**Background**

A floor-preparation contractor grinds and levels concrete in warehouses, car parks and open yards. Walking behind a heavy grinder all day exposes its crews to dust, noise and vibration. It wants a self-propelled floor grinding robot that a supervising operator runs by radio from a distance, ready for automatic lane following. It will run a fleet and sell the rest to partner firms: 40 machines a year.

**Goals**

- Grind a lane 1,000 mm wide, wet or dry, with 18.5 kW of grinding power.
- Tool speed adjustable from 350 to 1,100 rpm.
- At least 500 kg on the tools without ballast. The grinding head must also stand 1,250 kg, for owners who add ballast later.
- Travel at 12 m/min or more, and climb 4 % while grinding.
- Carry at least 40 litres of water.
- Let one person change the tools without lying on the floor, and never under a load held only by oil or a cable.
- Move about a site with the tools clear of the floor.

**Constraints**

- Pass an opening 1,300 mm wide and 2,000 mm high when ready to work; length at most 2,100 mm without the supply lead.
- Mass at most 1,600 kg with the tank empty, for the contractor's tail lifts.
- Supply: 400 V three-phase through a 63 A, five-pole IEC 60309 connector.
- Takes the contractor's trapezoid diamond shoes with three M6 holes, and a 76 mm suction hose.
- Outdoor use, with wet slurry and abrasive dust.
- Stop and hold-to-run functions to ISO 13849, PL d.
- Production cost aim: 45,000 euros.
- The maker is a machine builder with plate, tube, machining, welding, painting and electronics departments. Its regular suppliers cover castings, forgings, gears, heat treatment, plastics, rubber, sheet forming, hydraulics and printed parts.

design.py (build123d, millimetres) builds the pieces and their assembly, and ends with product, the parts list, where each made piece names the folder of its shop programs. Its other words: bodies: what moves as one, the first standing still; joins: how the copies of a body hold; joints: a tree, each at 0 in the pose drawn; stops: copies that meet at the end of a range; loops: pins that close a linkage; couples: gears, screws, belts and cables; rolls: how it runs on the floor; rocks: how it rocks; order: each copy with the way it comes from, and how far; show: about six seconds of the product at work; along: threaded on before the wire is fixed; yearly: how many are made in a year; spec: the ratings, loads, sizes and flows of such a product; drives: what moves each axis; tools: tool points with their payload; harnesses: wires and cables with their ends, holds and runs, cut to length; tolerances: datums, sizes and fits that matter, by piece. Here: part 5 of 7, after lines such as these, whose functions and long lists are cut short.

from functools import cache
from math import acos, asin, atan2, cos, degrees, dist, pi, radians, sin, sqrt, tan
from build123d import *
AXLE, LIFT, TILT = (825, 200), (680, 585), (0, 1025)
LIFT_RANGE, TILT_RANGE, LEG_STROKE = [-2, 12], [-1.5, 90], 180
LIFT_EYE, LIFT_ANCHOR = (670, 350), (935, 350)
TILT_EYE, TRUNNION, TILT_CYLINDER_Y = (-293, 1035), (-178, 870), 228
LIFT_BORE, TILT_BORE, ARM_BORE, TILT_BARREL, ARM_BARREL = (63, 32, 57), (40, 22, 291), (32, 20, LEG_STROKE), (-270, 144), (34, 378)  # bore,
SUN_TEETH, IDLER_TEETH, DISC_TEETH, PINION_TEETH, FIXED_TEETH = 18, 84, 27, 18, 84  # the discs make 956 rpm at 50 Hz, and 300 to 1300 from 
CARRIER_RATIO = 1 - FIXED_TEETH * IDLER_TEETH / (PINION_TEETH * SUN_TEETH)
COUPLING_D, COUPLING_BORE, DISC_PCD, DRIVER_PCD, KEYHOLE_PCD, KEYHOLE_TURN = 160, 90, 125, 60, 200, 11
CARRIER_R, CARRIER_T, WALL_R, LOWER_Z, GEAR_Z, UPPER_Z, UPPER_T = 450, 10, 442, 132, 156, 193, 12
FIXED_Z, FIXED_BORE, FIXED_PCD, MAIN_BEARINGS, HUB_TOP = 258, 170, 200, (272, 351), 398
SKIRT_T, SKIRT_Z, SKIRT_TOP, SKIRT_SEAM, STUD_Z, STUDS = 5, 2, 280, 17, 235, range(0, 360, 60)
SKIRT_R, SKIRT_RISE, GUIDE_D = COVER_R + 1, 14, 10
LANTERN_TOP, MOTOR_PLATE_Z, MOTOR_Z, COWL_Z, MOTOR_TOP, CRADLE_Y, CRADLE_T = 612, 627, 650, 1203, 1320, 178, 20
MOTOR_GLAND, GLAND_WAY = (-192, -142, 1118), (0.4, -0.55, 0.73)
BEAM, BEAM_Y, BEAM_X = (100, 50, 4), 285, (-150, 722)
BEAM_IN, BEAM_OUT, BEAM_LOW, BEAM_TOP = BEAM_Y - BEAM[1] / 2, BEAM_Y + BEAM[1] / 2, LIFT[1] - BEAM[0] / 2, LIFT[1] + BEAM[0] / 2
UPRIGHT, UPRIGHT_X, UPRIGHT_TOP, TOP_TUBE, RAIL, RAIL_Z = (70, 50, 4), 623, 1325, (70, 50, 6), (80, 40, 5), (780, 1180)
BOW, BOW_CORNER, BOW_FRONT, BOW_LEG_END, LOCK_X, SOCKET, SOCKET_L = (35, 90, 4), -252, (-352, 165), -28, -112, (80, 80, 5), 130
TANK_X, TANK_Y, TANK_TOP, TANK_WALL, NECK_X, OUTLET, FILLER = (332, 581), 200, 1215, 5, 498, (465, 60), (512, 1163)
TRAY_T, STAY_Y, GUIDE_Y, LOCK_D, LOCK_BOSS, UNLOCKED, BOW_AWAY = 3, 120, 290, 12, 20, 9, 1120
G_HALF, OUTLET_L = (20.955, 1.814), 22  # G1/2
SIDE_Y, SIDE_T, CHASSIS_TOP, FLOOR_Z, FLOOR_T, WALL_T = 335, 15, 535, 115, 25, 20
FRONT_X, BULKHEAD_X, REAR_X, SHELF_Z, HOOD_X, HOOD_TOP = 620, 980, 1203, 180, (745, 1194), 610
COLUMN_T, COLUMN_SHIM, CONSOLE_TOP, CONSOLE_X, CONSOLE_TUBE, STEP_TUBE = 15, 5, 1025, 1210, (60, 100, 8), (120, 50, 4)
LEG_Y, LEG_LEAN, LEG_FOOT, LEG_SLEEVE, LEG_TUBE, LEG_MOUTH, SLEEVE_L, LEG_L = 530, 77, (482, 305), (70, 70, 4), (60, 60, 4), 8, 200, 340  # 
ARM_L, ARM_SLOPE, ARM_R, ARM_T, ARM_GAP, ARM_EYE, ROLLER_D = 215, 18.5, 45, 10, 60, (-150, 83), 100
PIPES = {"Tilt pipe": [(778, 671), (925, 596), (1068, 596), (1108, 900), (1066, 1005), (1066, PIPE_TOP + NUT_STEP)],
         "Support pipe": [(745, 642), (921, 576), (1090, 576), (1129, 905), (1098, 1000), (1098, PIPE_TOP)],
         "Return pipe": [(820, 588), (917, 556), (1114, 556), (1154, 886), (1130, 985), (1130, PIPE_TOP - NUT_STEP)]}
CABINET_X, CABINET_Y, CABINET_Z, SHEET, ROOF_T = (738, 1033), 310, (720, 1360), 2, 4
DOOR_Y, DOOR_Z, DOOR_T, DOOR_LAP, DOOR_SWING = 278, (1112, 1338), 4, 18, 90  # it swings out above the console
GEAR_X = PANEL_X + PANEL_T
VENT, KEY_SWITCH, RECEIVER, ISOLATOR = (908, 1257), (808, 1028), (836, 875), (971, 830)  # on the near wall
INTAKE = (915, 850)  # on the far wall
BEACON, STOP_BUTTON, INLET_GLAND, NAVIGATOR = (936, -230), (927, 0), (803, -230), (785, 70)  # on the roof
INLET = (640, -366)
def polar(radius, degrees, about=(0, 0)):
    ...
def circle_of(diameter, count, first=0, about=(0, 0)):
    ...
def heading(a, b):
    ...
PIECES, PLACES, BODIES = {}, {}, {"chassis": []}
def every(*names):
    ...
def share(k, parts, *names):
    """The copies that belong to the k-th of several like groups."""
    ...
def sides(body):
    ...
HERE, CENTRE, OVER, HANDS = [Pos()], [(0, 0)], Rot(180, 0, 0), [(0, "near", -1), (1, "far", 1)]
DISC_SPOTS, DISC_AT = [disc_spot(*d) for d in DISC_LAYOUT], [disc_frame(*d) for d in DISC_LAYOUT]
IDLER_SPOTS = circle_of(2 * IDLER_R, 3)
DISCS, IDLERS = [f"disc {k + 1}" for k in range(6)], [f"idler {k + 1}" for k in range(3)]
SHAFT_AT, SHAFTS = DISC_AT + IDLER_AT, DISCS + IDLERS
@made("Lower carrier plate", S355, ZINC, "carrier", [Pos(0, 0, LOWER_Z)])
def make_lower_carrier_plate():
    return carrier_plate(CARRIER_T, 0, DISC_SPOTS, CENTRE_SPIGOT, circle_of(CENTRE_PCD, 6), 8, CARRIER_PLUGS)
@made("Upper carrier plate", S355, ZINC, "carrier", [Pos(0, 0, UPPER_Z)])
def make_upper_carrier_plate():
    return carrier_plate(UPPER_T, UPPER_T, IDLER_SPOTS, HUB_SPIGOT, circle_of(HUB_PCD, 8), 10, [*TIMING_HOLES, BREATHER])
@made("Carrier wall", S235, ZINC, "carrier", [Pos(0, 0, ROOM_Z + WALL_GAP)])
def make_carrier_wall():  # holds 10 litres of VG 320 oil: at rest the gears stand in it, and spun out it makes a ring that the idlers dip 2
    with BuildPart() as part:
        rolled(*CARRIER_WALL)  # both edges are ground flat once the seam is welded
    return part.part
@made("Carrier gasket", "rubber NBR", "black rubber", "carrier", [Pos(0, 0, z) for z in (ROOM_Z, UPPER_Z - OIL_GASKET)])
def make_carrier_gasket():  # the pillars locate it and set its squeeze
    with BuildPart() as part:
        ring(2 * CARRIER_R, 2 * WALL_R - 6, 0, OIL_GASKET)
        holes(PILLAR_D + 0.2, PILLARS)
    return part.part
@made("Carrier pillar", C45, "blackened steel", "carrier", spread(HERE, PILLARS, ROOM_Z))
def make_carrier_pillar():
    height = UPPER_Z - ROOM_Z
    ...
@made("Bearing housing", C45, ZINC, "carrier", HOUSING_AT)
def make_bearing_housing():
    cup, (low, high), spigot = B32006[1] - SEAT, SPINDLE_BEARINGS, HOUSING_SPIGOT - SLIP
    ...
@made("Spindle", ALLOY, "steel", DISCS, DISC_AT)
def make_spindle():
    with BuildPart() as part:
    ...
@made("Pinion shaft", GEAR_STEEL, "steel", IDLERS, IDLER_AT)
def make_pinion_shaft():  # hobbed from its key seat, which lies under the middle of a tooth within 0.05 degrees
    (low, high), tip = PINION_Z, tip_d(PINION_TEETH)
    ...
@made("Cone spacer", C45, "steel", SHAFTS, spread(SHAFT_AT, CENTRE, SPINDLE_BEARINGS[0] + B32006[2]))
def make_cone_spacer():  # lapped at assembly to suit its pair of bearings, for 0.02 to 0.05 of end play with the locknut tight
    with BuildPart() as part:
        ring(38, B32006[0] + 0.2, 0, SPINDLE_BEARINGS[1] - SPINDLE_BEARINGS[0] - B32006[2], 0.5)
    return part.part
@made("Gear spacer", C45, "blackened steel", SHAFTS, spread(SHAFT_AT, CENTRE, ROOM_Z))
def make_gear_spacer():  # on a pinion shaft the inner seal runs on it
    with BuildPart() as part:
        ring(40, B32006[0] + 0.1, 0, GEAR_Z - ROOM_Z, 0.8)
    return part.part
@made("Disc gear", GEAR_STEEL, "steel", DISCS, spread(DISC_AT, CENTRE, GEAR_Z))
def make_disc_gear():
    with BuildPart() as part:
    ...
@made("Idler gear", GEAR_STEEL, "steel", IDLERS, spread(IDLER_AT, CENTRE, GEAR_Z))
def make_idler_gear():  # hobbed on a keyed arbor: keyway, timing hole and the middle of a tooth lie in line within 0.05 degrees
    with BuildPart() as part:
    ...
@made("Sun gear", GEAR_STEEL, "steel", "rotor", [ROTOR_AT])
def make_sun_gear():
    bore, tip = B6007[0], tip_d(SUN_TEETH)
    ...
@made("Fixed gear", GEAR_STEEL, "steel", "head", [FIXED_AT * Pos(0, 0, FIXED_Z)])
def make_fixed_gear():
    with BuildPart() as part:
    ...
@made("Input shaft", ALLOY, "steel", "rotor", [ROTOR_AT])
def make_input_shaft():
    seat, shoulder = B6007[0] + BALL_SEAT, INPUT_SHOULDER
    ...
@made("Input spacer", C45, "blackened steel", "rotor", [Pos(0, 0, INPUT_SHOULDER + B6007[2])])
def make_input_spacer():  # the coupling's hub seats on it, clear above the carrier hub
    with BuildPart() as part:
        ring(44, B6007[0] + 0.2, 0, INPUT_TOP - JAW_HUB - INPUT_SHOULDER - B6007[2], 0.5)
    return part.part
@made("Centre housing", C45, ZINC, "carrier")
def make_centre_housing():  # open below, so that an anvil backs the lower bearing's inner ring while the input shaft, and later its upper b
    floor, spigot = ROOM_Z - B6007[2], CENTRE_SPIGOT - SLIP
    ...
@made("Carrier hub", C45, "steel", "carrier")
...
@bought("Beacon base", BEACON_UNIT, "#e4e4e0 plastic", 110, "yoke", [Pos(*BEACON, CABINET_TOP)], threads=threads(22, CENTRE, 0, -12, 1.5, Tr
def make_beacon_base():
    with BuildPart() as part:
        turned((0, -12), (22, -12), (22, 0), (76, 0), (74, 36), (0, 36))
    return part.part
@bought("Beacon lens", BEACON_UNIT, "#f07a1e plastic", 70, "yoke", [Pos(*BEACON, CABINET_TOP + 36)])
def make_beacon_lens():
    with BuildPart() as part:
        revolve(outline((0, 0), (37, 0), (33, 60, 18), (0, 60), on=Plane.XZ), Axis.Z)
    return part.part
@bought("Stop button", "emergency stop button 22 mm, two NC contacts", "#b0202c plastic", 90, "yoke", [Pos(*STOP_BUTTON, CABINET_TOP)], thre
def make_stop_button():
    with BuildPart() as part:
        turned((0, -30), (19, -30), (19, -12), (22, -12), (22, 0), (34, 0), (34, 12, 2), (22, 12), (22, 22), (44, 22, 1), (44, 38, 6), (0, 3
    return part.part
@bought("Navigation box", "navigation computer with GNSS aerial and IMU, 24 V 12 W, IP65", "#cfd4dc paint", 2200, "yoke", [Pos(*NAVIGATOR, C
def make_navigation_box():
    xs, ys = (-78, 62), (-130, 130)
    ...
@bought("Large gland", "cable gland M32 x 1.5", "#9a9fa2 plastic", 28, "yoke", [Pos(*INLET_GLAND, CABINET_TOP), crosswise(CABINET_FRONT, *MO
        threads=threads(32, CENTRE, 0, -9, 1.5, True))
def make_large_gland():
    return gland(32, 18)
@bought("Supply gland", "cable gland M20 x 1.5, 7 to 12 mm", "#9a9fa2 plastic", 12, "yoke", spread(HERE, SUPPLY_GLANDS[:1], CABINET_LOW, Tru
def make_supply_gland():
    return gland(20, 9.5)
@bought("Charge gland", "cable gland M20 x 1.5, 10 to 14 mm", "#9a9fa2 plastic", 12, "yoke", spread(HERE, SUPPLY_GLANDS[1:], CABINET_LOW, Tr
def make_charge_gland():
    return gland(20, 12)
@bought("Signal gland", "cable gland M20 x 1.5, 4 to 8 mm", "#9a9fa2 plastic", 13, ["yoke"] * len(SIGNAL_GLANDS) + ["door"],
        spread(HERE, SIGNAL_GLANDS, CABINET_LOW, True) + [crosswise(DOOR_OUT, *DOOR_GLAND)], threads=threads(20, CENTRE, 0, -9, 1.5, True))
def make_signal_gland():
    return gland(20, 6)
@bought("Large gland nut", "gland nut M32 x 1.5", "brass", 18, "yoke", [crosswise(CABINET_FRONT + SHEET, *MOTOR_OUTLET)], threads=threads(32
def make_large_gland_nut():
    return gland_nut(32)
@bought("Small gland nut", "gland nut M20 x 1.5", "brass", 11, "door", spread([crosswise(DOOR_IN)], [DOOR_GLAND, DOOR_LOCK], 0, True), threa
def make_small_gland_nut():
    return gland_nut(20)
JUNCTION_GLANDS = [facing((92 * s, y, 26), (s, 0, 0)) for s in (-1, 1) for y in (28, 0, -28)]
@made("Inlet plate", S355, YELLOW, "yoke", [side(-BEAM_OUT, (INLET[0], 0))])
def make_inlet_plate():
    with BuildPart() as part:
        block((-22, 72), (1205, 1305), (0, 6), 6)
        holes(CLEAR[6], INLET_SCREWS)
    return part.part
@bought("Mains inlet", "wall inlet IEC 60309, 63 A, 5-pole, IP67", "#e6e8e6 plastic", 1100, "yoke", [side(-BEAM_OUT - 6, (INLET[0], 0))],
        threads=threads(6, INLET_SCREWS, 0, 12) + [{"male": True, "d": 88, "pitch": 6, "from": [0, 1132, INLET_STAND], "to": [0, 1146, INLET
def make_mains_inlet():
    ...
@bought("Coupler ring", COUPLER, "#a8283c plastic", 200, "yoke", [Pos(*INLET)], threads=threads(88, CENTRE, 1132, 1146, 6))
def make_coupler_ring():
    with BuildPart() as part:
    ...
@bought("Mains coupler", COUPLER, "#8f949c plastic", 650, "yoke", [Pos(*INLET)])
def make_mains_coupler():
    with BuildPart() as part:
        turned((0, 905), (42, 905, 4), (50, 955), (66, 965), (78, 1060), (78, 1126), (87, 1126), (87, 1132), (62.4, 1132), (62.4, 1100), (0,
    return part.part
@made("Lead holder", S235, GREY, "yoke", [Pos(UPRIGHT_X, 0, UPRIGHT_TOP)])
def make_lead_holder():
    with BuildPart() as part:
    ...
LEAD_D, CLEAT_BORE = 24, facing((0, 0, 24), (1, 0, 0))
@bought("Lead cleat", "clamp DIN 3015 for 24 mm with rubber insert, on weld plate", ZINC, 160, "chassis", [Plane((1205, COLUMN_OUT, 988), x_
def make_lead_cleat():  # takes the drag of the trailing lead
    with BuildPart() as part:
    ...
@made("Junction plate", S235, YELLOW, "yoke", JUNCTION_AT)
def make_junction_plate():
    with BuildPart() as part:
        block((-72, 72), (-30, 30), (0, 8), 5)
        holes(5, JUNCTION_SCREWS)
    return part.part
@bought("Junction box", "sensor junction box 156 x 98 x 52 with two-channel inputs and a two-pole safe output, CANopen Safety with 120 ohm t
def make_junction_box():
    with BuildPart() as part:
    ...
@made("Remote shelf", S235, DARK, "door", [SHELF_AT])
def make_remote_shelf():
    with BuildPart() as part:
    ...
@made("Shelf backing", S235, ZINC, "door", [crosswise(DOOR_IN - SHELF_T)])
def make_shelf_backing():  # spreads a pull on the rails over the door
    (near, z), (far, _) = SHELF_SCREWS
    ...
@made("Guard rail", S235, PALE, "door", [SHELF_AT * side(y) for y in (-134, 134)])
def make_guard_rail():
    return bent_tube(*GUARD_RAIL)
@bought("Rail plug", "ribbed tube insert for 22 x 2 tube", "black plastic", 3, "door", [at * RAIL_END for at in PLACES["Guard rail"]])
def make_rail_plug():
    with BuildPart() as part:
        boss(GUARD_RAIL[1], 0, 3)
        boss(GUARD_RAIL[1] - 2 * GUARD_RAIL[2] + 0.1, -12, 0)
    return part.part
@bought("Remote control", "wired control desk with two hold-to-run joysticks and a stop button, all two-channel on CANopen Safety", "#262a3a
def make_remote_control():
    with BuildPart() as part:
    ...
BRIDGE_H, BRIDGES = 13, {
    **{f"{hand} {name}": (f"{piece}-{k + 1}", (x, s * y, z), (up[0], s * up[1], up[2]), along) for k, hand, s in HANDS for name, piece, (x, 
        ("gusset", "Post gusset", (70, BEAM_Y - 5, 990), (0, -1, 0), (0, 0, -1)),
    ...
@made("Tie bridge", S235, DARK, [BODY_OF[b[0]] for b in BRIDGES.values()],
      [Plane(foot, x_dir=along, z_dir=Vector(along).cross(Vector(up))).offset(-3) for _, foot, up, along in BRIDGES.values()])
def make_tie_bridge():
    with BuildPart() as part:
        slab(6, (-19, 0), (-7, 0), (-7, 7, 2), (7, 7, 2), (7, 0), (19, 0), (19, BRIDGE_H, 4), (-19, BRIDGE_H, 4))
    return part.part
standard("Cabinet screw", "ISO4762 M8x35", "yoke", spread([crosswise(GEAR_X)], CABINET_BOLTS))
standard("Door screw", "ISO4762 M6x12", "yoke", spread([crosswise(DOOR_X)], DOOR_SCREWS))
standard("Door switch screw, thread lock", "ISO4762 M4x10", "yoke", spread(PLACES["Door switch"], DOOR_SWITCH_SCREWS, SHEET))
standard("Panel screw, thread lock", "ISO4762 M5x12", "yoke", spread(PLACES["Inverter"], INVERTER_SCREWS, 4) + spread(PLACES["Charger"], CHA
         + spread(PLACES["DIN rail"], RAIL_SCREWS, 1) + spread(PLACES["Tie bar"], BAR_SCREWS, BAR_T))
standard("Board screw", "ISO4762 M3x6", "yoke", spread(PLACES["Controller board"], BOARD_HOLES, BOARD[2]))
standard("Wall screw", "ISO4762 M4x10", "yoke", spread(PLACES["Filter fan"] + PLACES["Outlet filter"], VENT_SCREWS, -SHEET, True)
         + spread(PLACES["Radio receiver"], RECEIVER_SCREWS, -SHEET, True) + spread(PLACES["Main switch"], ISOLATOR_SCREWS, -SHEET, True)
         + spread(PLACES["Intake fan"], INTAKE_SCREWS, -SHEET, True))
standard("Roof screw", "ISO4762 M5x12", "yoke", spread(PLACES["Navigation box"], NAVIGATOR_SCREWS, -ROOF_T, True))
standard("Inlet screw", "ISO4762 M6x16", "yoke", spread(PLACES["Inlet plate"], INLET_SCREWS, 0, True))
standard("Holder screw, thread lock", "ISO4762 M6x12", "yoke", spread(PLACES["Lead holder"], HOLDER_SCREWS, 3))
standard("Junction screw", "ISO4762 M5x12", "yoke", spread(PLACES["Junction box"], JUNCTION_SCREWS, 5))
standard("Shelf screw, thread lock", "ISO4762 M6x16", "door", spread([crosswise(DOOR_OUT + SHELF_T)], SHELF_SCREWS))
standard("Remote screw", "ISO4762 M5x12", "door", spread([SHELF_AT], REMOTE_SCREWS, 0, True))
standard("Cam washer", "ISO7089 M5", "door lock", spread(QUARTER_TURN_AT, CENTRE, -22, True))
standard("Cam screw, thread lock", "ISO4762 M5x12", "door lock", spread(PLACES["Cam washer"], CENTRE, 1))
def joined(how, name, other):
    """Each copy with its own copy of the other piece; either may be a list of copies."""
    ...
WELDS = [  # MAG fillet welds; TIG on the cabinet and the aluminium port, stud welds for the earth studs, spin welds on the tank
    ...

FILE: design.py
    ("Cabinet roof", "Cabinet shell"), ("Cabinet floor", "Cabinet shell"), ("Door frame", "Cabinet shell"), ("Guard rail", "Remote shelf"),
    ("Door hinge pin", "Cabinet back"), ("Door hinge socket", "Cabinet door"), ("Fill elbow", "Tank"),
    ("Lead cleat", ["Column-2"]), ("Tank outlet", "Tank"), ("Earth stud", [copy for copy, _ in EARTHED]), ("Tie bridge", [b[0] for b in BRIDGES.values()])]
PRESS_FITS = [
    ("Spindle cone", every("Spindle", "Pinion shaft")), ("Spindle cup", "Bearing housing"), ("Spindle seal", every("Bearing housing") + every("Bearing housing")[6:]),
    ("Main cone", "Carrier hub"), ("Main cup", "Motor hub"), ("Main seal", "Motor hub"), ("Input bearing inner", "Input shaft"),
    (["Input bearing outer-1"], "Centre housing"), ("Centre cap", "Centre housing"), ("Sun gear", "Input shaft"),
    ("Carrier dowel", "Lower carrier plate"), ("Axle cone", "Stub axle"), ("Axle cup", "Axle housing"), ("Axle seal", "Axle housing"),
    ("Hinge bush", "Hinge ear"), ("Pivot bush", "Trunnion block"), ("Pivot bearing outer", "Post boss"), ("Guard seal", "Gear guard"), ("Sight plug", "Lantern"),
    ("Tank cap", "Tank"), ("Rail plug", "Guard rail")]  # barbed or ribbed, and pushed in by hand
JOINS = [
    *[j for pieces in WELDS for j in joined("weld", *pieces)], *[j for pieces in PRESS_FITS for j in joined("press", *pieces)],
    *joined("glue", "Coupling rubber", "Coupling plate"), *joined("glue", "Coupling rubber", "Coupling ring"),  # blasted, primed and hot bonded in a press
    *joined("glue", every("Hood grommet", "Hood trim"), every("Hood lid", "Hood")), *joined("glue", "Door gasket", "Door frame"), *joined("glue", "Door seal", "Cabinet back"),
    *joined("glue", "Safety edge", "Cabinet floor"), *joined("glue", "Bow nose", "Bow leg"), *joined("glue", "Tool magnet", "Drive disc"), *joined("magnet", "Tool magnet", "Tool plate"),
    *joined("crimp", "Pipe union", every(*PIPES)), *joined("crimp", "Valve bank", every(*PIPES)),  # cutting rings under union nuts
    *joined("clamp", every("Breaker", "Control breaker", "Contactor", "Safety relay"), "DIN rail"),  # their own spring latches grip the rail
    *joined("clamp", "Skirt band", "Skirt half"), *joined("clamp", "Socket clip", "Socket pin"), *joined("clamp", "Strut clip", "Strut pin")]

# ================================================================ how it moves
UP, DOWN, BACK, AHEAD, FAR, NEAR = [0, 0, 1], [0, 0, -1], [1, 0, 0], [-1, 0, 0], [0, 1, 0], [0, -1, 0]


def at_depth(spot, y=0):
    return [spot[0], y, spot[1]]


def joint(name, on, at, axis, kind="hinge", moves=None, **more):
    return {"name": name, "type": kind, "on": on, "moves": moves or name, "at": at, "axis": axis, **more}


def ram(name, on, base, tip, y, swing, stroke):
    return [joint(f"{name} barrel", on, at_depth(base, y), FAR, range=swing),
            joint(f"{name} rod", f"{name} barrel", at_depth(base, y), at_depth(polar(1, heading(base, tip))), "slide", range=stroke)]


PROPPED = {"lift": LIFT_RANGE[1], **dict.fromkeys(FEET, LEG_STROKE)}

JOINTS = [
    joint("lift", "chassis", at_depth(LIFT), FAR, moves="yoke", range=LIFT_RANGE),
    joint("tilt", "yoke", at_depth(TILT), FAR, moves="head", range=TILT_RANGE, after=PROPPED),  # the safety relay holds to this order, and wants the bow off
    joint("carrier", "head", [0, 0, MAIN_BEARINGS[0]], UP), joint("rotor", "head", [0, 0, MOTOR_Z], UP),
    *[joint(name, "carrier", [*spot, GEAR_Z], UP) for name, spot in zip(SHAFTS, DISC_SPOTS + IDLER_SPOTS)],
    *ram("lift", "chassis", LIFT_ANCHOR, LIFT_EYE, 0, [-1, 2], [-LIFT_OUT, LIFT_BORE[2] - LIFT_OUT]),
    joint("skirt", "head", [0, 0, STUD_Z], UP, "slide", range=[0, SKIRT_RISE], holds_by="load"),
    joint("castor wheel", "chassis", list(PLACES["Transport wheel"][0].position), FAR),
    joint("door", "yoke", list(HINGE_AT[0].position), UP, range=[0, DOOR_SWING], after={"door lock": 90}, lifts_off=True, holds_by=["Door cam-1", "Cabinet back-1"]),
    joint("door lock", "door", list(QUARTER_TURN_AT[0].position), BACK, holds_by=["Door lock insert-1", "Door lock-1"])]
STOPS = [{"joint": name, "at": at, "between": copies} for name, ends, copies in (
    ("lift", LIFT_RANGE, ["Lift rod-1", "Lift cylinder-1"]), ("tilt", TILT_RANGE, ["Tilt rod-1", "Near tilt cylinder-1"]),
    ("skirt", (0, SKIRT_RISE), ["Skirt guide-1", "Head cover-1"]), ("door", [DOOR_SWING], ["Door hinge socket-1", "Door hinge pin-1"]),
    *[(pin, (0, UNLOCKED), share(k, 2, "Lock pin", "Lock body")) for k, pin in enumerate(sides("lock pin"))],
    *[(foot, (0, LEG_STROKE), share(k, 2, "Support rod", "Support cylinder")) for k, foot in enumerate(FEET)]) for at in ends]
LOOPS = [{"between": ["lift rod", "yoke"], "at": at_depth(LIFT_EYE), "axis": FAR}]
DRIVES = [  # the cylinders are rated at 140 bar and peak at 160; their brake is the oil that the closed seat valves shut in
    {"joint": "carrier", "by": ["Main motor-1", "Main rotor-1"], "rated": 1700, "peak": 2550, "speed": 575},  # through the gears, and shared with the six discs
    {"joint": "lift", "by": ["Lift cylinder-1", "Lift rod-1"], "rated": 10000, "peak": 11400, "speed": 2.6, "brake": True},
    {"joint": "tilt", "by": ["Near tilt cylinder-1", "Tilt rod-1"], "rated": 3650, "peak": 4170, "speed": 3.2, "brake": True}]  # both cylinders together
for k, hand, s in HANDS:
    JOINTS += [
        joint(f"{hand} wheel", "chassis", at_depth(AXLE, s * SIDE_Y), NEAR),
        joint(f"{hand} foot", "chassis", at_depth(LEG_FOOT, s * LEG_Y), at_depth(polar(-1, LEG_LEAN)), "slide", range=[0, LEG_STROKE]),
        joint(f"{hand} roller", f"{hand} foot", at_depth(ROLLER, s * LEG_Y), NEAR),
        *ram(f"{hand} tilt", "yoke", TRUNNION, TILT_EYE, s * TILT_CYLINDER_Y, [-2, 60], [-TILT_OUT, TILT_BORE[2] - TILT_OUT]),
        *ram(f"{hand} support", "chassis", LEG_PIN, ARM_PIN, s * LEG_Y, [-1, 1], [0, LEG_STROKE]),
        joint(f"{hand} lock pin", "yoke", [LOCK_X, s * BEAM_Y, BEAM_TOP], UP, "slide", range=[0, UNLOCKED])]
    LOOPS += [{"between": [f"{hand} tilt rod", "head"], "at": at_depth(TILT_EYE, s * TILT_CYLINDER_Y), "axis": FAR},
              {"between": [f"{hand} support rod", f"{hand} foot"], "at": at_depth(ARM_PIN, s * LEG_Y), "axis": FAR}]
    DRIVES += [{"joint": f"{hand} wheel", "by": share(k, 2, "Wheel gearmotor", "Gearmotor output"), "rated": 275, "peak": 550, "speed": 70, "brake": True},
               {"joint": f"{hand} foot", "by": share(k, 2, "Support cylinder", "Support rod"), "rated": 11200, "peak": 12800, "speed": 20, "brake": True}]
JOINTS.append(joint("bow", "yoke", [BEAM_X[0], 0, LIFT[1]], AHEAD, "slide", range=[0, BOW_AWAY], loose=True, after=dict.fromkeys(sides("lock pin"), UNLOCKED)))
COUPLES = [
    {"follows": "rotor", "drive": "carrier", "ratio": CARRIER_RATIO, "between": ["Sun gear-1", "Idler gear-1"], "planet": True},
    *[{"follows": name, "drive": "carrier", "ratio": FIXED_TEETH / PINION_TEETH, "between": [f"Pinion shaft-{k + 1}", "Fixed gear-1"], "planet": True} for k, name in enumerate(IDLERS)],
    *[{"follows": name, "drive": IDLERS[k // 2], "ratio": -IDLER_TEETH / DISC_TEETH, "between": [f"Disc gear-{k + 1}", f"Idler gear-{k // 2 + 1}"]} for k, name in enumerate(DISCS)]]


# ================================================================ order of assembly
def put(what, way=None, travel=60, **more):
    """what: a piece with all its copies, one copy, a group, or a list of copies."""
    copies = what if isinstance(what, list) else every(what) if what in PLACES else [what]
    return {"put": copies, **({"from": list(way), "travel": travel} if way else {}), **more}


def group(name, *steps):
    return {"group": name, "steps": list(steps)}


def axis_of(copy, local=UP):
    name, _, number = copy.rpartition("-")
    at = PLACES[name][int(number) - 1]
    return [round(v, 6) + 0 for v in (at * Pos(*local)).position - at.position]


def each(what, travel=40, local=UP):
    """Copies that come in along their own axes, those of one direction in one step."""
    ways = {}
    for copy in put(what)["put"]:
        ways.setdefault(tuple(axis_of(copy, local)), []).append(copy)
    return [put(copies, way, travel) for way, copies in ways.items()]


def bridges(*carriers):
    return [put(copy, b[2]) for copy, b in zip(every("Tie bridge"), BRIDGES.values()) if b[0].startswith(carriers)]


def studs(carrier):
    return each([stud for stud, (copy, _) in zip(every("Earth stud"), EARTHED) if copy.startswith(carrier)], 10)


def bearing(rings, number, way, travel=60):
    return put([f"{name}-{number}" for name in rings], way, travel)


def cartridges(numbers, shaft, gear, outside, inside, *sealing):
    some = lambda name: [copy for k in numbers for copy in share(k, 9, name)]
    rings = ("Spindle cone", "Spindle cup")
    return [*[put(f"@housing {k + 1}", outside) for k in numbers],
            put(some("Housing screw, thread lock"), outside), *[bearing(rings, 2 * k + 1, outside) for k in numbers], put([f"Spindle seal-{k + 1}" for k in numbers], outside),
            put(shaft, outside, 120), put(some("Cone spacer"), inside, 90), *[bearing(rings, 2 * k + 2, inside, 80) for k in numbers], *sealing,
            put(some("Gear spacer"), inside), *each(some("Gear key"), 15, BACK), put(gear, inside), put(some("Spindle locknut"), inside, 20)]


def pinned(*pins, beyond=()):
    """Pins and their circlips; beyond: their further way out of the chassis."""
    clips = dict(zip(every("Short pin", "Long pin"), every("Pin circlip")))
    return [put(copy, path=[[travel * v for v in axis_of(copy)], *beyond]) for pin in pins for copy, travel in ((pin, 95), (clips[pin], 15))]


def wheel_steps(k, hand, s):
    own, out, inside = lambda *names: share(k, 2, *names), [0, s, 0], [0, -s, 0]
    rings = ("Axle cone", "Axle cup")
    return [group(f"{hand} drive", put(own("Axle housing")), bearing(rings, 2 * k + 2, out), put(own("Axle seal"), out), put(own("Stub axle"), out, 180),
                  put(own("Axle spacer"), inside, 140), bearing(rings, 2 * k + 1, inside, 100), put(own("Axle locknut"), inside, 80), *each(own("Axle key"), 10, BACK),
                  put(own("Wheel gearmotor", "Gearmotor output"), inside, 70), put(own("Gearmotor screw, thread lock"), inside, 260)),
            put(f"@{hand} drive", out, 350), put(own("Axle housing screw, thread lock"), out, 110), put(own("Tyre", "Rim"), out, 90), put(own("Wheel screw, thread lock"), out)]


def support_steps(k, hand, s):
    own, out, along = lambda *names: share(k, 2, *names), [0, s, 0], at_depth(polar(1, LEG_LEAN))
    over_arm = at_depth(polar(1, ARM_SLOPE + 90))
    below = [-v for v in along]
    return [group(f"{hand} foot", put(own("Leg slide")), put(own("Leg foot"), below), put(own("Heel boss"), out), put(own("Arm plate")[:1], NEAR), put(own("Arm plate")[1:], FAR),
                  put(own("Arm web"), over_arm), put(own("Arm lug"), over_arm), put(own("Support roller"), DOWN, 110), *pinned(own("Long pin")[0]),
                  *([] if k else [put("Edge sensor", NEAR), put("Sensor screw, thread lock", FAR, 40)])),
            group(f"{hand} support", put(own("Leg flange")), put(own("Outrigger"), out), put(own("Leg sleeve"), out), put(own("Leg tube"), along, 200),
                  put(own("Leg lug"), at_depth(polar(1, LEG_LEAN + 90))), put(own("Leg cap"), along), *each(f"Grease nipple-{7 + k}", 10), *bridges(*own("Leg tube")), put(f"@{hand} foot", below, LEG_L),
                  put(own("Support cylinder", "Support rod"), at_depth(polar(1, LEG_LEAN + 90)), 100), *pinned(own("Long pin")[1], f"Short pin-{5 + k}")),
            put(f"@{hand} support", out), put(own("Leg screw, thread lock"), out, 30)]


def post_steps(k, hand, s):
    own, out = lambda *names: share(k, 2, *names), [0, s, 0]
    return [group(f"{hand} post", put(own("Saddle")), put(own("Post"), UP), put(own("Post boss"), UP), put(own("Link"), BACK), put(own("Link plate"), BACK),
                  put(own("Post gusset"), out), *bridges(*own("Post", "Post gusset")),
                  put(own("Horn"), AHEAD), put(own("Trunnion block"), AHEAD), *[put("Encoder pad-1", out)] * k, put(own("Pivot bush"), out, 70),
                  put(own("Pivot bearing inner", "Pivot bearing outer"), [0, -s, 0]),
                  put([f"{hand.title()} tilt cylinder-1", *own("Tilt rod")], [0, -s, 0], 80), put(own("Trunnion circlip"), out, 12)),
            put(f"@{hand} post", path=[[0, 20 * s, 0], [0, 0, 30], [0, 150 * s, 0]]), put(own("Saddle bolt, thread lock"), out, 80), *each(own("Saddle nut"), 20), put(own("Link screw, thread lock"), BACK, 90),
            put(own("Pivot shim"), UP, 80), put(own("Pivot pin"), out, 130), put(own("Eye pin"), out, 90)]


MAIN_RINGS, INPUT_RINGS = ("Main cone", "Main cup"), ("Input bearing inner", "Input bearing outer")
# The three planets are timed by setting pins, screwed through the lid into the idlers' timing holes before the lid goes on: sun and disc gears are turned to meet the idlers,
# and the fixed gear to meet the pinions. Only then do the pins come out, past the deck's rim, and the timing plugs go in
HEAD_STEPS = [
    *[group(f"housing {k + 1}", put(housing), *each(ring_, 20))
      for k, (housing, ring_) in enumerate(zip(every("Bearing housing", "Centre housing"), every("Housing O-ring", "Centre O-ring")))],
    group("input shaft", put("Input shaft"), *each("Input key-1", 15, BACK), put("Sun gear", DOWN, 70)),
    group("carrier lid", put("Upper carrier plate"), put("Carrier hub", UP), put("Hub screw, thread lock", UP), put("Breather", UP),
          *cartridges((6, 7, 8), "Pinion shaft", "Idler gear", UP, DOWN, put(every("Spindle seal")[9:], DOWN))),
    group("cover", put("Head cover"), *each("Vacuum port"), *each("Skirt half", 300, DOWN), put("Skirt band", DOWN, 290), *each("Skirt guide", 20, DOWN), *each("Skirt button"),
          *each("Skirt chain", 40, [1, 0, 1]), *each(every("Skirt screw", "Chain screw"), 30), *each("Water nozzle", 15), *each(every("Chain nut", "Nozzle nut"), 15)),
    group("deck", put("Deck"), put("Gear guard", DOWN), put("Motor hub", DOWN, 180), put("Fixed gear", DOWN, 90), put("Fixed gear screw, thread lock", DOWN, 150),
          bearing(MAIN_RINGS, 1, DOWN, 100), put("Main seal", DOWN, 70), put("Guard seal", DOWN)),
    group("cradle", put("Cradle foot"), put("Cradle ring", DOWN), put("Lantern", UP), put("Cradle rib", UP), put("Guide cheek-1", NEAR), put("Guide cheek-2", FAR), put("Lantern flange", UP), put("Motor plate", UP),
          put("Cradle side-1", NEAR), put("Cradle side-2", FAR), put("Cradle nose", AHEAD), put("Crossbar", AHEAD), put("Cradle boss-1", NEAR), put("Cradle boss-2", FAR),
          put("Cradle spur", UP), *bridges("Cradle side"), *each("Sight plug", 20)),
    *[group(f"coupling {k + 1}", put(f"Coupling plate-{k + 1}"), put(f"Coupling rubber-{k + 1}", DOWN), put(f"Coupling ring-{k + 1}", DOWN),
            put(share(k, 6, "Drive pin, thread lock"), UP)) for k in range(6)],
    *[group(f"tool {k + 1}", put(f"Tool plate-{k + 1}"), put(share(k, 6, "Diamond shoe"), DOWN), put(share(k, 6, "Shoe screw"), UP), put(share(k, 6, "Tool stud, thread lock"), UP)) for k in range(6)],
    group("head", put("Lower carrier plate"), put("@housing 10", DOWN), put("Centre screw, thread lock", DOWN), *cartridges(range(6), "Spindle", "Disc gear", DOWN, UP),
          bearing(INPUT_RINGS, 1, UP), put("@input shaft", UP), put("Carrier pillar", UP), put(share(0, 2, "Pillar washer"), DOWN), put("Lower pillar screw, thread lock", DOWN), put("Carrier dowel", UP),
          put("Carrier gasket-1", UP, 80), put("Carrier wall", UP, 80), put("Carrier gasket-2", UP), put("Oil plug", DOWN),
          put("@carrier lid", UP, 380), put(share(1, 2, "Pillar washer"), UP), put("Upper pillar screw, thread lock", UP), bearing(INPUT_RINGS, 2, UP, 140), put("Centre cap", DOWN),
          put("@deck", UP, 440), bearing(MAIN_RINGS, 2, UP, 170), put("Main locknut", UP, 140), put("Timing plug", UP, 280),
          put("@cover", UP, 470), put("Cover screw, thread lock", UP), put("Input spacer", UP, 100),
          put("Input key-2", path=[[6 * v for v in axis_of("Input key-2", BACK)], [0, 0, 60]]), put("Jaw coupling", UP), put("@cradle", UP, 260),
          *[put(screw, path=[[0, 0, 170], [*way, 0]]) for screw, way in zip(every("Foot screw, thread lock"), circle_of(900, 8))],
          put(every("Main motor", "Main rotor", "Fan cowl"), UP, 530),
          *[put(copy, path=[[0, 0, 36], [x, 0, 0]]) for copy, x in zip(every("Motor washer", "Motor bolt, thread lock"), (450, -450, -450, 450) * 2)],
          *[put(f"@coupling {k + 1}", DOWN) for k in range(6)], put("Coupling screw, thread lock", DOWN), put("Drive disc", DOWN), put("Disc screw, thread lock", DOWN), put("Tool magnet", DOWN), *each("Grease plug", 20),
          *[put(f"@tool {k + 1}", DOWN, turn={"at": [*spot, 0], "axis": UP, "angle": -KEYHOLE_TURN}) for k, spot in enumerate(DISC_SPOTS)],
          put("Water tee", UP))]
CABINET_STEPS = [
    group("cabinet", put("Cabinet shell"), put("Cabinet roof", UP), put("Cabinet floor", DOWN), put("Door frame", BACK), put("Earth stud-3", path=[[0, -40, 0], [170, 0, 0]]),
          put(every("Filter fan", "Radio receiver", "Reset button"), NEAR, 70), put("Outlet filter", FAR), put("Button nut", FAR), *each(every("Wall screw")[:-6], 100),
          put("Navigation box", UP), put("Roof screw", DOWN), put(every("Beacon base", "Beacon lens"), UP), put("Stop button", UP), *each("Large gland"),
          put("Large gland nut", BACK), put(every("Supply gland", "Charge gland", "Signal gland")[:-1], DOWN), put("Safety edge", DOWN)),
    group("panel", put("Mounting panel"), *studs("Mounting panel"), put(every("Inverter", "Charger", "DIN rail", "Board standoff", "Bar standoff"), BACK), put("Tie bar", BACK),
          put("Panel screw, thread lock", BACK, 210), put("Controller board", BACK),
          put("Board screw", BACK), put(every("Breaker", "Control breaker", "Contactor", "Safety relay"), BACK)),
    group("shelf", put("Remote shelf"), put("Guard rail", UP), *each("Rail plug", 20)),
    group("door", put("Cabinet door"), *studs("Cabinet door"), put("Door hinge socket", FAR), put("@shelf", BACK), put("Shelf backing", AHEAD), put("Shelf screw, thread lock", BACK, 160),
          put("Remote control", UP, 200), put("Remote screw", DOWN, 20),
          put("Signal gland-6", BACK), put(every("Door lock", "Door lock insert"), BACK), put("Small gland nut", AHEAD)),
    group("back", put("Cabinet back"), *studs("Cabinet back"), *bridges("Cabinet back"), put("Door hinge pin", BACK), put("Door seal", BACK), put("Door switch", AHEAD), put("Door switch screw, thread lock", BACK),
          put("@door", path=[[0, 0, 21], [60, 0, 0]]), put("Door cam", AHEAD), put("Cam washer", AHEAD), put("Cam screw, thread lock", AHEAD)),
    put("@cabinet", BACK, 320), put("Panel spacer", BACK, 320), put("@panel", BACK, 320), put("Cabinet screw", BACK, 320),
    *[put(share(k, 2, "Cabinet nut"), path=[[-15, 0, 0], [0, 70 * s, 0]]) for k, _, s in HANDS], put("Main switch", NEAR, 70), put("Intake fan", FAR, 90),
    put(every("Wall screw")[-6:-4], FAR, 100), put(every("Wall screw")[-4:], NEAR, 45)]
ORDER = [
    put("Chassis floor"), put("Front plate", AHEAD), put(every("Hinge ear", "Encoder tab"), BACK), put("Bulkhead", UP), put("Anchor lug", AHEAD), *bridges("Bulkhead"), *studs("Bulkhead"),
    put("Battery shelf", BACK), put("Battery frame", UP), put("Rear plate", BACK),
    put("Chassis side-1", NEAR), put("Chassis side-2", FAR), put("Rear step", BACK), put("Pipe tab-1", UP), *studs("Chassis side"),
    *[put(share(k, 2, "Side band", "Lashing lug", "Step stay"), [0, s, 0]) for k, _, s in HANDS], put("Stowage socket", FAR),
    put("Hinge bush-1", NEAR), put("Hinge bush-2", FAR), *each(every("Grease nipple")[:2], 10),
    *[step for hand in HANDS for step in wheel_steps(*hand)], *each("Wheel driver"), *each("Driver screw"), put("Fuse block", AHEAD), put("Fuse block screw", AHEAD),
    put(every("Lift cylinder", "Lift rod"), AHEAD, 60), *pinned("Short pin-4", beyond=[[0, 0, 330]]), put("Power pack", AHEAD), put("Pack screw", BACK),
    put("Battery", path=[[0, 0, HATCH_SILL + 2 - BATTERY_Z], [340, 0, 0]]), put("Battery clamp", UP, 240), put("Battery bolt, thread lock", UP, 450),
    group("yoke", put("Cross tube"), put("Hinge lug", BACK), put("Lift lever", [1, 0, -1]), put("Yoke beam-1", NEAR), put("Tie tube", FAR), put("Yoke beam-2", FAR),
          put("Guide plate", DOWN), put("Tank tray", UP), put("Upright", UP), put("Top tube", UP), put("Upright cap", UP), put("Cabinet rail", BACK),
          *each(every("Bolt sleeve", "Link sleeve", "Lock boss"), 80), *each([*every("Inlet plate", "Junction plate"), "Encoder pad-2"]), *bridges("Yoke beam", "Upright"), *studs("Yoke beam")),
    put("@yoke", UP, 330), *pinned("Short pin-1", "Short pin-2", "Short pin-3", beyond=[[30, 0, 70], [60, 0, 0], [0, 0, 980]]),
    put("Hood", UP, 110), put("Hood trim", BACK, 15), put(every("Hood screw")[:2], UP),
    *[step for hand in HANDS for step in support_steps(*hand)],
    group("tank", put("Tank"), put("Tank outlet", DOWN), put("Fill elbow", NEAR)), put("@tank", path=[[0, 0, 75], [-300, 0, 0]]),
    put("Tank cap", UP), put("Water pump", DOWN, 22), put("Tank stay", UP, 120), put("Stay screw, thread lock", AHEAD),
    put("Head switch", FAR), put("Switch screw", FAR), put("Lead holder", UP), put("Holder screw, thread lock", UP, 90), *HEAD_STEPS, put("@head", AHEAD, 700), *[step for hand in HANDS for step in post_steps(*hand)],
    put("Encoder magnet, thread lock", FAR), put("Angle encoder", FAR), put("Encoder screw, thread lock", FAR, 35), put("Bow switch", DOWN, 20),
    *each(every("Grease nipple")[2:6], 10), put("Pivot screw, thread lock", UP), put("Eye screw, thread lock", UP), put("Guide pad", AHEAD, 130), *each("Pad washer"), *each("Pad screw"),
    put("Mains inlet", NEAR), put("Inlet screw", FAR, 20), put(every("Mains coupler", "Coupler ring"), DOWN), *each("Junction box"), *each("Junction screw", 70), *CABINET_STEPS,
    group("console", put("Console beam"), put("Column-1", NEAR), put("Column-2", FAR), put("Console panel", BACK), put("Tab packer", NEAR), put("Pipe tab-2", NEAR),
          put("Strut holder", BACK), *bridges("Console panel"), put("Lead cleat", FAR),
          put("Hand pump", BACK), put("Hand pump screw", AHEAD), put("Valve bank", UP), put("Valve screw", UP, 90), put("Valve head", UP), put("Valve lever", BACK),
          put("Battery switch", BACK), put("Master screw", BACK)),
    put("@console", BACK, 220), put("Column shim", BACK, 220), *each("Column bolt"), put("Service strut", BACK), *each("Strut pin", 45), *each("Strut clip", 25, BACK),
    put(every(*PIPES), path=[[0, 0, -12], [0, -60, 0]]), *each("Pipe union", 15), put("Pipe clamp", NEAR), put("Pipe clamp screw", NEAR),
    put("Door gasket", path=[[20, 0, 0], [0, 0, 700]]), put("Door spacer", BACK, 10), put("@back", path=[[40, 0, 0], [0, 0, 700]]),
    *[put(every("Door screw")[a:b], path=[[14, 0, 0], way]) for a, b, way in ((0, 2, [0, 720, 0]), (2, 3, [0, -120, 0]), (3, 7, [0, 420, 0]), (7, 8, [0, 0, 160]))], put("Battery hatch", BACK), put("Hatch screw", BACK),
    group("lid", put("Hood lid"), put("Hood grommet", UP, 20)), put("@lid", FAR, 540), put(every("Hood screw")[2:], UP, 15),
    group("castor", put("Castor arm"), put("Castor leg", UP), *each("Castor packer"), put("Castor plate", UP), put(every("Transport castor", "Transport wheel"), UP),
          put("Castor screw, thread lock", UP, 20)),
    put("@castor", AHEAD, 135), put("Socket pin", UP, 100), put("Socket clip", BACK, 40),
    group("bow", put("Bow front"), put("Bow corner", BACK), put("Bow leg", BACK), put("Bow socket", AHEAD), put("Bow gusset", AHEAD, 140),
          put("Bow nose", BACK), *each("Bow strip"), *each("Strip screw")),
    put("@bow", AHEAD, 150), *[put(share(k, 2, "Lock body", "Lock pin"), UP, 50) for k in range(2)]]

# ================================================================ wiring
# 400 V, 40 A: inlet > main switch > breaker > two contactors > inverter (39 A) > main motor (35 A)
# 230 V, 6 A: breaker > control breaker > charger (4 A) > intake fan; supplies of 380 to 480 V give them 220 to 277 V
# 24 V, 75 Ah, charged at 30 A (grinding takes about 25): batteries > battery switch (70 A) > fuse block > wheel drivers (30 A each), power pack (50 A), board (7.5 A)
#   The board makes its own 5 V, and never runs the power pack and the wheels together. Minus meets the frame only at its strap
# Earth: inlet > mounting panel > inverter > main motor; panel > charger, cabinet > back > door; yoke > chassis. The motor's thermistors trip the inverter
# Wheel motors, their encoders and brakes: from the wheel drivers. Valve coils, pump relay, water pump, beacon: from the board's outputs. Exhaust fan: from its fused 24 V
# RS-485 from the board: wheel drivers, inverter, receiver, remote control, navigation box and both junction boxes
# The two junction boxes are the ends of the CAN bus, and terminate it
# Near junction box: edge sensor, head switch, near foot's encoder, near lock valve. Far junction box: bow switch, encoders of tilt, lift and far foot, far lock valve
# The safety relay reads the roof's stop button, the safety edge and the door switch on two channels, both contactors' mirror contacts, and over CANopen Safety the junction boxes and the stops and sticks of radio and desk
#   Any stop drops the contactors and all of these outputs; the board only switches the low side of what they feed
#   An open cabinet door drops them too, but leaves the contactors in for the inverter's keypad
#   SAFE, SAFE_B: the two STO channels of the wheel drivers; SAFE also feeds the valves, SAFE_B the pump relay
#     Both are on only while a stick of radio or desk is held; the board drives the wheels only by the radio's stick, and keeps automatic lane following locked
#   SWING (tilt up): only with the bow off, the lift at its top and both feet right out
#   LOCK (the tilt cylinders' lock valves, on both poles from the junction boxes; the board has no part in it): open only while the desk's tilt stick is held,
#     or while the tools run with the tilt within 1 degree of plumb. Beyond 2 degrees the lift too moves only while its stick on the desk is held, never by radio
#   STOW (feet in, lift down): only with the head between its guides
#   STO_1, STO_2 (the tools): only with the head between its guides, the lift within 2 degrees of level and both feet in
# A "lead" on the junction box, the mains inlet, its coupler or the main motor passes that unit's own gland to screw terminals inside
HARNESSES, PHASES, CORE_COLOURS = [], ["L1", "L2", "L3"], ["white", "brown", "green", "yellow", "grey", "pink", "blue", "red", "black", "violet"]
MAINS = dict(zip([*PHASES, "N", "PE"], ("brown", "black", "grey", "blue", "green-yellow")))
WINDINGS = dict(zip(("U", "V", "W", "PE"), ("brown", "black", "grey", "green-yellow")))
CONTACTOR_WIRES = {"COIL": "red", "GND": "blue", "MIRROR_1": "white", "MIRROR_2": "white"}
MOTOR_AMPS, BOARD_X = 35, GEAR_X + 18
FREE_LENGTHS = {  # from each end or hold to the next
    "Mains lead": [1285, 1000, 572], "Mains": [320, 25, 24, 155, 354, 56, 180], "Switch link": [318, 264], "Breaker link": [116], "Contactor link": [113],
    "Inverter link": [224], "Control link": [62], "Charger feed": [126, 216, 190, 149, 72], "Motor": [263, 211, 37, 480, 770, 440, 165], "Chassis earth": [230],
    "Battery link": [59], "Battery GND": [205], "Battery plus": [245], "Switched plus": [395], "Near driver": [290], "Near motor": [240], "Near encoder": [300],
    "Far driver": [290], "Far motor": [240], "Far encoder": [300], "Power pack": [230], "Drive bus": [265, 390], "Drive link": [525],
    "Valves": [275, 625, 255, 113, 260], "Water pump": [535, 200, 160, 220], "Edge sensor": [1090, 450], "Head switch": [515], "Aerial": [200], "Beacon": [435],
    "Fan": [360], "Receiver": [305], "Navigation": [330], "Stop circuit": [145], "Stop button": [115], "Reset button": [365], "Contactor coil 1": [155],
    "Contactor coil 2": [70], "Near tilt hose": [795, 210, 285, 540], "Near tilt return hose": [825, 215, 285, 380], "Near support hose": [435],
    "Near support return hose": [525], "Near nozzle hose": [475], "Far tilt hose": [795, 210, 285, 395, 760], "Far tilt return hose": [825, 215, 285, 380],
    "Far support hose": [1125], "Far support return hose": [1185], "Far nozzle hose": [475], "Water hose": [430, 555, 1045], "Inverter earth": [120],
    "Cabinet earth": [230], "Back earth": [235], "Door earth": [220], "Minus strap": [235], "Far junction": [510, 210, 380], "Tilt encoder": [395],
    "Bow switch": [305], "Near foot encoder": [365], "Far foot encoder": [365], "Inverter bus": [120], "Inverter STO": [90], "Remote control": [390, 285, 125],
    "Lift 1 hose": [985], "Hand pump 1 hose": [315], "Lift 2 hose": [950], "Hand pump 2 hose": [335], "Pressure hose": [760],
    "Charge": [66, 33, 235, 26, 410], "Pump relay": [270, 260], "Junction": [275, 215, 390], "Lift encoder": [155, 155], "Tank hose": [1005],
    "Near lock valve": [240, 285], "Far lock valve": [245, 285], "Safety edge": [515], "Door switch": [310]}


def harness(name, after, ends, *runs, holds=None, **conductors):
    lengths = iter(FREE_LENGTHS.get(name, ()))
    for way in runs:
        way["via"] = [item for stop in way["via"][:-1] for item in ([stop, next(lengths, 0)] if isinstance(stop, str) else [list(stop)])] + [way["via"][-1]]
    HARNESSES.append({"name": name, "after": after, "ends": ends, "holds": holds or {}, "runs": list(runs), **conductors})


def run(*via, **how):
    return {"via": via, **how}


def mouth(copy, plane=Plane.XY):
    """Where a plane of this copy lies in the robot, and the way it looks."""
    name, _, number = copy.rpartition("-")
    placed = Plane(PLACES[name][int(number) - 1] * plane.location)
    return placed.origin, placed.z_dir


def end(copy, by, at, out, row=None, pitch=None, **more):
    return {"on": copy, "by": by, "at": list(at), "out": list(out), **({"row": row} if row else {}), **({"pitch": pitch} if pitch else {}), **more}


def socket(ref):
    return {"board": "Controller board-1", "ref": ref, "keyed": "coding pins", "fitted_in_place": True}


def strip(at, along):
    return {"by": "strip", "at": list(at), "along": along, "body": "yoke"}


def in_gland(copy, bore=Plane.XY.offset(8)):
    at, way = mouth(copy, bore)
    return {"by": copy, "at": list(at), "along": list(way)}


def tied(name, d, beside=0):
    _, foot, up, along = BRIDGES[name]
    at = Vector(foot) + Vector(up) * (BRIDGE_H + d / 2) + Vector(along).cross(Vector(up)) * beside
    return {"tie": every("Tie bridge")[list(BRIDGES).index(name)], "at": list(at), "along": list(along)}


def on_bar(y, d, along, below=False):
    x, z = (BAR_T / 2, -7 - d / 2) if below else (BAR_T + d / 2, 0)
    return {"tie": "Tie bar-1", "at": [GEAR_X + BAR_STAND + x, y, TIE_BAR[1] + z], "along": along}


def cable(nets, size="0.34 screened robot", amps=0.5, a="a", b="b", **more):
    colours = nets.values() if isinstance(nets, dict) else CORE_COLOURS
    return [{"kind": f"{len(nets)}x{size} cable", "from": a, "to": b, "cores": [[net, str(k + 1), str(k + 1), colour, {"PE": 0, "N": min(amps, 4)}.get(net, amps)]
                                                                                    for k, (net, colour) in enumerate(zip(nets, colours))], **more}]


def singles(nets, colours, size, amps, a="a", b="b"):
    return [[net, f"{a}.{k + 1}", f"{b}.{k + 1}", f"{size} {colours[net]}", amps * (net != "PE")] for k, net in enumerate(nets)]


def poles(copy, top, x=45):
    """The row of terminals at the top or bottom of a unit on the rail."""
    at, _ = mouth(copy)
    reach = {"Breaker": 43, "Control breaker": 35}.get(copy[:-2], 48)
    return end(copy, "ferrule", (GEAR_X + x, at.Y, at.Z + reach * top), [0, 0, top], FAR, 17)


def phase_link(name, a, b, *via, **holds):
    harness(name, "Main switch-1", {"a": a, "b": b}, run("a", *via, "b", dressed=True), holds=holds, wires=singles(PHASES, MAINS, "10 mm2 600 V", MOTOR_AMPS))


def from_board(name, ref, far, *via, after="Main switch-1", holds=None, size="0.34 screened robot", amps=0.5, **more):
    harness(name, after, {"a": socket(ref), "b": far}, run("a", *via, "b"), holds=holds, cables=cable(SOCKETS[ref][2], size, amps, **more))


# ---------------------------------------------------------------- mains and main motor
SWITCH_IN, SWITCH_OUT = (end("Main switch-1", "ferrule", (ISOLATOR[0], 40 - CABINET_Y, ISOLATOR[1] + 30 * s), [0, 0, s], FAR, 18) for s in (1, -1))
EARTH = (GEAR_X + 8, *EARTH_STUD)
harness("Mains lead", "Lock pin-1", {"a": end("Mains coupler-1", "lead", (*INLET, 905), DOWN), "b": {"by": "open", "at": [1700, 370, 730], "out": [-0.87, 0, 0.5]}},
        run("a", (590, -352, 790), (478, -336, 769), (377, -332, 854), (339, -330, 1002), (370, -326, 1176), (440, -280, 1323), (560, -160, 1385), "top",
            (650, 250, 1370), (800, 365, 1240), "column", "b"),
        holds={"top": {"tie": "Lead holder-1", "at": [UPRIGHT_X - 21, 0, UPRIGHT_TOP + 52], "along": FAR}, "column": in_gland("Lead cleat-1", CLEAT_BORE)},
        cables=cable(MAINS, "10 flex white", MOTOR_AMPS, d=LEAD_D))  # cream, and 25 m long
harness("Mains", "Main switch-1", {"a": end("Mains inlet-1", "lead", (INLET[0] + 25, INLET[1], 1340), UP), "s": strip((*INLET_GLAND, CABINET_TOP - 16), DOWN), "b": SWITCH_IN,
                                   "n": end("Control breaker-1", "ferrule", (GEAR_X + 45, -238, 1260), UP), "pe": end("Earth stud-1", "ring M6", EARTH, [0, -0.5, 0.87], BACK)},
        run("a", (735, -298, 1455), "gland", "s"), run("s", "y1", (870, -255, 1260), "y2", (965, -270, 1000), "b", dressed=True), run("y1", "n", dressed=True),
        run("y2", (860, -280, 1140), (800, -280, 1165), "pe", dressed=True),
        holds={"gland": in_gland("Large gland-1"), "y1": {"at": [803, -230, 1320], "along": DOWN}, "y2": {"at": [880, -262, 1200], "along": DOWN}},
        cables=cable(MAINS, "10", MOTOR_AMPS, b="s", d=18),
        wires=[*singles(PHASES, MAINS, "10 mm2 600 V", MOTOR_AMPS, a="s"), ["N", "s.4", "n.1", "10 mm2 600 V blue", 4], ["PE", "s.5", "pe.1", "10 mm2 600 V green-yellow"]])
phase_link("Switch link", SWITCH_OUT, poles("Breaker-1", -1), (940, -260, 750), (835, -182, 790), "bar", (820, -182, 1080), bar=on_bar(-180, 12, UP))
phase_link("Breaker link", poles("Breaker-1", 1), poles("Contactor-1", 1, 85), (820, -152, 1318))
phase_link("Contactor link", poles("Contactor-1", -1, 85), poles("Contactor-2", -1, 85), (840, -89, 1125))
phase_link("Inverter link", poles("Contactor-2", 1, 85), end("Inverter-1", "ferrule", (890, 110, INVERTER[1] + 155), UP, FAR, 17), (850, -20, 1330), (880, 70, 1335))
harness("Control link", "Main switch-1", {"a": end("Breaker-1", "ferrule", (GEAR_X + 20, -199, 1268), UP), "b": end("Control breaker-1", "ferrule", (GEAR_X + 20, -232, 1260), UP)},
        run("a", (GEAR_X + 20, -215, 1295), "b", dressed=True), wires=singles(["L1"], MAINS, "6 mm2 600 V", 4))
harness("Charger feed", "Main switch-1", {"a": poles("Control breaker-1", -1), "b": end("Charger-1", "ferrule", (815, 190, 840), UP, FAR, 8),
                                          "pe": end("Earth stud-1", "ring M6", (EARTH[0] + 3, *EARTH_STUD), DOWN, BACK)},
        run("a", "y", (835, -215, 975), (835, -160, 935), "near", "far", (825, 165, 900), "b", dressed=True), run("pe", "y", dressed=True),
        holds={"y": {"at": [812, -232, 1060], "along": DOWN}, "near": on_bar(-110, 6.6, FAR), "far": on_bar(80, 6.6, FAR)},
        wires=[*singles(["L1", "N"], MAINS, "1.5 mm2 600 V", 4), ["PE", "pe.1", "b.3", "1.5 mm2 600 V green-yellow"]])
harness("Intake fan", "Intake fan-1", {"a": end("Charger-1", "ferrule", (GEAR_X + 140, 170, 780), BACK, FAR, 8), "b": end("Intake fan-1", "ferrule", (INTAKE[0] + 76, CABINET_Y - 25, INTAKE[1] - 76), NEAR, UP, 6)},
        run("a", (980, 200, 776), "b", dressed=True), wires=singles(["L1", "N", "PE"], MAINS, "1 mm2 600 V", 0.2))
harness("Motor", "Main switch-1", {"a": end("Inverter-1", "ferrule", (900, 120, INVERTER[1] - 155), DOWN, FAR, 17), "s": strip((GEAR_X + 12, *MOTOR_OUTLET), AHEAD),
                                   "b": end("Main motor-1", "lead", MOTOR_GLAND, GLAND_WAY), "ptc": end("Inverter-1", "ferrule", (835, 75, INVERTER[1] - 155), DOWN, FAR, 6)},
        run("a", (900, 110, 895), (830, 20, 895), "bar", (810, -200, 892), "s", dressed=True),
        run("s", "gland", (610, -238, 790), (540, -248, 675), "beam", (150, -238, 640), (50, -228, 760), "cradle", (30, -220, 1160), (-80, -205, 1200), "b"),
        run("ptc", (835, 60, 935), (825, 0, 900), "bar", dressed=True),
        holds={"bar": on_bar(-50, 14, NEAR, True), "gland": in_gland("Large gland-2"), "beam": tied("motor beam", 18), "cradle": tied("motor cradle", 18)},
        wires=singles(WINDINGS, WINDINGS, "10 mm2 600 V", MOTOR_AMPS, b="s") + [[f"PTC_{k}", f"ptc.{k}", f"s.{k + 4}", "1 mm2 600 V white"] for k in (1, 2)],
        cables=[{"kind": "4x10+2x1 screened robot cable", "d": 18, "from": "s", "to": "b",
                 "cores": cable(WINDINGS, amps=MOTOR_AMPS)[0]["cores"] + [[f"PTC_{k}", str(k + 4), str(k + 4), "white 1 mm2", 0] for k in (1, 2)]}])


def on_stud(number, out, upper=False):
    at, axis = mouth(f"Earth stud-{number}", Plane.XY.offset(8 + 3 * upper))
    return end(f"Earth stud-{number}", "ring M6", at, out, list(axis))


for name, a, b, way in (
        ("Inverter", on_stud(7, UP), end("Inverter-1", "ferrule", (835, 225, INVERTER[1] - 155), DOWN), [(800, 222, 932)]),
        ("Cabinet", on_stud(2, UP), on_stud(3, AHEAD), [(785, 280, 1010)]), ("Back", on_stud(3, BACK, True), on_stud(4, DOWN), [(990, 250, 985)]),
        ("Door", on_stud(4, UP, True), on_stud(8, DOWN), [(1000, 235, 1185)]), ("Chassis", on_stud(5, AHEAD), on_stud(6, AHEAD), [(470, 300, 480)])):
    harness(f"{name} earth", "Door cam-1" if name == "Door" else "Main switch-1", {"a": a, "b": b}, run("a", *way, "b"), wires=[["PE", "a.1", "b.1", "10 mm2 flex green-yellow"]])

# ---------------------------------------------------------------- 24 V and the wheels
POLES, POST_TOP, FUSE_X, DRIVER_Y = {"+24V": "red", "GND": "blue"}, BATTERY_Z + BATTERY[2] + 8, BULKHEAD_X - 32, SIDE_Y - 34
harness("Battery link", "Battery bolt, thread lock-1", {"a": end("Battery-1", "ring M6", (1045, -40, POST_TOP), FAR, UP), "b": end("Battery-2", "ring M6", (1045, 40, POST_TOP), NEAR, UP)},
        run("a", "b"), wires=[["12V", "a.1", "b.1", "25 mm2 flex black", 70]])
MASTER_IN, MASTER_OUT = (end("Battery switch-1", "ring M6", mouth("Battery switch-1", Plane((y, 0, -28)))[0], DOWN, AHEAD) for y in (11, -11))
MINUS_BAR, PLUS_BAR = (end("Fuse block-1", "ferrule", (FUSE_X + 12, 54 * s, 438), [0, s, 0]) for s in (-1, 1))
for name, net, a, b, way in (
        ("Battery GND", "GND", end("Battery-1", "ring M6", (1045, -240, POST_TOP), [-0.7, 0.7, 0], UP), MINUS_BAR, [(990, -160, 435)]),
        ("Minus strap", "GND", end("Battery-1", "ring M6", (1045, -240, POST_TOP + 4), BACK, UP), on_stud(9, DOWN), [(1110, -255, 445), (1050, -265, 478)]),
        ("Battery plus", "+24V", end("Battery-2", "ring M6", (1045, 240, POST_TOP), BACK, UP), MASTER_IN, [(1150, 262, 450)]),
        ("Switched plus", "+24V", MASTER_OUT, PLUS_BAR, [(1135, 220, 480), (1040, 175, 440), (990, 160, 435)])):
    harness(name, "Column bolt-8", {"a": a, "b": b}, run("a", *way, "b", cover="sleeve"), wires=[[net, "a.1", "b.1", f"25 mm2 flex {POLES[net]}", 70]])

for k, hand, s in HANDS:
    driver, motor, inward = f"Wheel driver-{k + 1}", f"Wheel gearmotor-{k + 1}", [0, -s, 0]
    harness(f"{hand.title()} driver", "Pack screw-1", {"a": end("Fuse block-1", "ferrule", (FUSE_X, 40 * s, 420), AHEAD, FAR, 10), "b": end(driver, "ferrule", (870, s * DRIVER_Y, 415), inward, BACK, 10)},
            run("a", (890, 120 * s, 420), "b", cover="sleeve"), wires=singles(POLES, POLES, "6 mm2 flex", 21))
    harness(f"{hand.title()} motor", "Driver screw-4", {"a": end(driver, "ferrule", (860, s * DRIVER_Y, 355), inward, BACK, 10), "b": end(motor, "lead", (AXLE[0], 115 * s, AXLE[1] + 50), UP, BACK)},
            run("a", (845, 190 * s, 330), "b", cover="sleeve"), wires=singles("UVW", WINDINGS, "4 mm2 flex", 21))
    harness(f"{hand.title()} encoder", "Driver screw-4", {"a": end(driver, "M12 8", (790, s * DRIVER_Y, 355), inward), "b": end(motor, "lead", (AXLE[0] - 50, 70 * s, AXLE[1]), AHEAD)},
            run("a", (735, 150 * s, 300), "b"), cables=cable(["+5V", "GND", "ENCODER_A", "ENCODER_B", "ENCODER_Z", "THERMISTOR", "BRAKE_1", "BRAKE_2"]))
harness("Power pack", "Pack screw-1", {"a": end("Fuse block-1", "ferrule", (FUSE_X, -14, 446), AHEAD, FAR, 12), "b": end("Power pack-1", "ferrule", (BULKHEAD_X - 64, -190, 488), DOWN, BACK, 12)},
        run("a", (895, -60, 450), (905, -150, 447), "b", cover="sleeve"), wires=singles(POLES, POLES, "16 mm2 flex", 38))
harness("Charge", "Main switch-1", {"a": end("Charger-1", "ferrule", (815, CHARGER[0] - 85, 815), NEAR, BACK, 10), "board": socket("J1"), "s": strip((*SUPPLY_GLANDS[1], CABINET_LOW + 18), DOWN),
                                    "b": end("Fuse block-1", "Powerpole 4", (FUSE_X, 22, 446), AHEAD, FAR, fitted_in_place=True)},
        run("a", "y", "s"), run("board", (780, -60, 900), (785, 0, 840), "y"), run("s", "gland", (770, 25, 560), (820, 20, 450), "b"),
        holds={"gland": in_gland("Charge gland-1"), "y": {"at": [790, 15, 770], "along": DOWN}},
        wires=[*singles(POLES, POLES, "6 mm2 flex", 30, b="s"), ["+24V_IN", "board.1", "s.3", "2.5 mm2 red", 4.5], ["GND>RETURN", "board.2", "s.4", "2.5 mm2 blue", 4.5]],
        cables=[{"kind": "2x6+2x2.5 robot cable", "d": 12, "from": "s", "to": "b",
                 "cores": [["+24V", "1", "1", "red", 30], ["GND", "2", "2", "blue", 30], ["+24V_IN", "3", "3", "brown 2.5 mm2", 4.5], ["RETURN", "4", "4", "black 2.5 mm2", 4.5]]}])

# ---------------------------------------------------------------- signals that leave the cabinet
NEAR_BOX, FAR_BOX = ([end(box, "lead", *mouth(box, port)) for port in JUNCTION_GLANDS] for box in every("Junction box"))
TWO_CHANNELS = ["+24V", "GND", "CHANNEL_1", "CHANNEL_2"]
from_board("Drive bus", "J3", end("Wheel driver-1", "M12 5", (825, -DRIVER_Y, 415), FAR, keyed="male and female"), "gland", (790, -130, 520), holds={"gland": in_gland("Signal gland-2")}, d=6)
harness("Drive link", "Driver screw-4", {side_: end(f"Wheel driver-{k + 1}", "M12 5", (785, s * DRIVER_Y, 422), [0, -s, 0], keyed="male and female") for side_, (k, _, s) in zip("ab", HANDS)},
        run("a", (785, 0, 435), "b"), cables=cable(SOCKETS["J3"][2]))
from_board("Pump relay", "J4", end("Power pack-1", "M12 4", (BULKHEAD_X - 125, -30, 500), AHEAD), "gland", (765, -70, 560), holds={"gland": in_gland("Signal gland-3")}, size="0.75 robot", d=6)
from_board("Valves", "J5", end("Valve bank-1", "M12 12", (1256, -170, CONSOLE_TOP), DOWN), "gland", (815, -80, 520), (900, -190, 395), (1000, -200, 440), "bulkhead", (1100, -170, 590), "low", "high",
           (1200, -168, 872), (1252, -170, 900), after="Column bolt-8", size="0.34 robot", amps=0.9, d=9.5,
           holds={"gland": in_gland("Supply gland-1"), "bulkhead": tied("bulkhead", 9.5), "low": tied("console low", 9.5), "high": tied("console high", 9.5)})
from_board("Water pump", "J6", end("Water pump-1", "lead", (OUTLET[0], OUTLET[1] + 23, TANK_Z - OUTLET_L - 70), FAR), (785, -20, 885), (795, 60, 856), (795, 190, 852), "gland",
           (735, 238, 662), "upright", "beam", (485, 180, 520),
           holds={"gland": in_gland("Signal gland-4"), "upright": tied("pump upright", 6), "beam": tied("pump beam", 6)}, size="0.75", amps=0.9, d=6)
from_board("Junction", "J2", NEAR_BOX[4], "gland", (745, -295, 668), "upright", (500, -335, 705), (400, -346, 620),
           holds={"gland": in_gland("Signal gland-1"), "upright": tied("near upright", 6)}, d=6)
from_board("Far junction", "J15", FAR_BOX[5], (775, 20, 950), (772, 60, 875), (775, 170, 855), (790, 268, 815), "gland", (745, 297, 668), "upright", (500, 338, 715), (400, 344, 640),
           holds={"gland": in_gland("Signal gland-5"), "upright": tied("far upright", 6, -6)}, d=6)
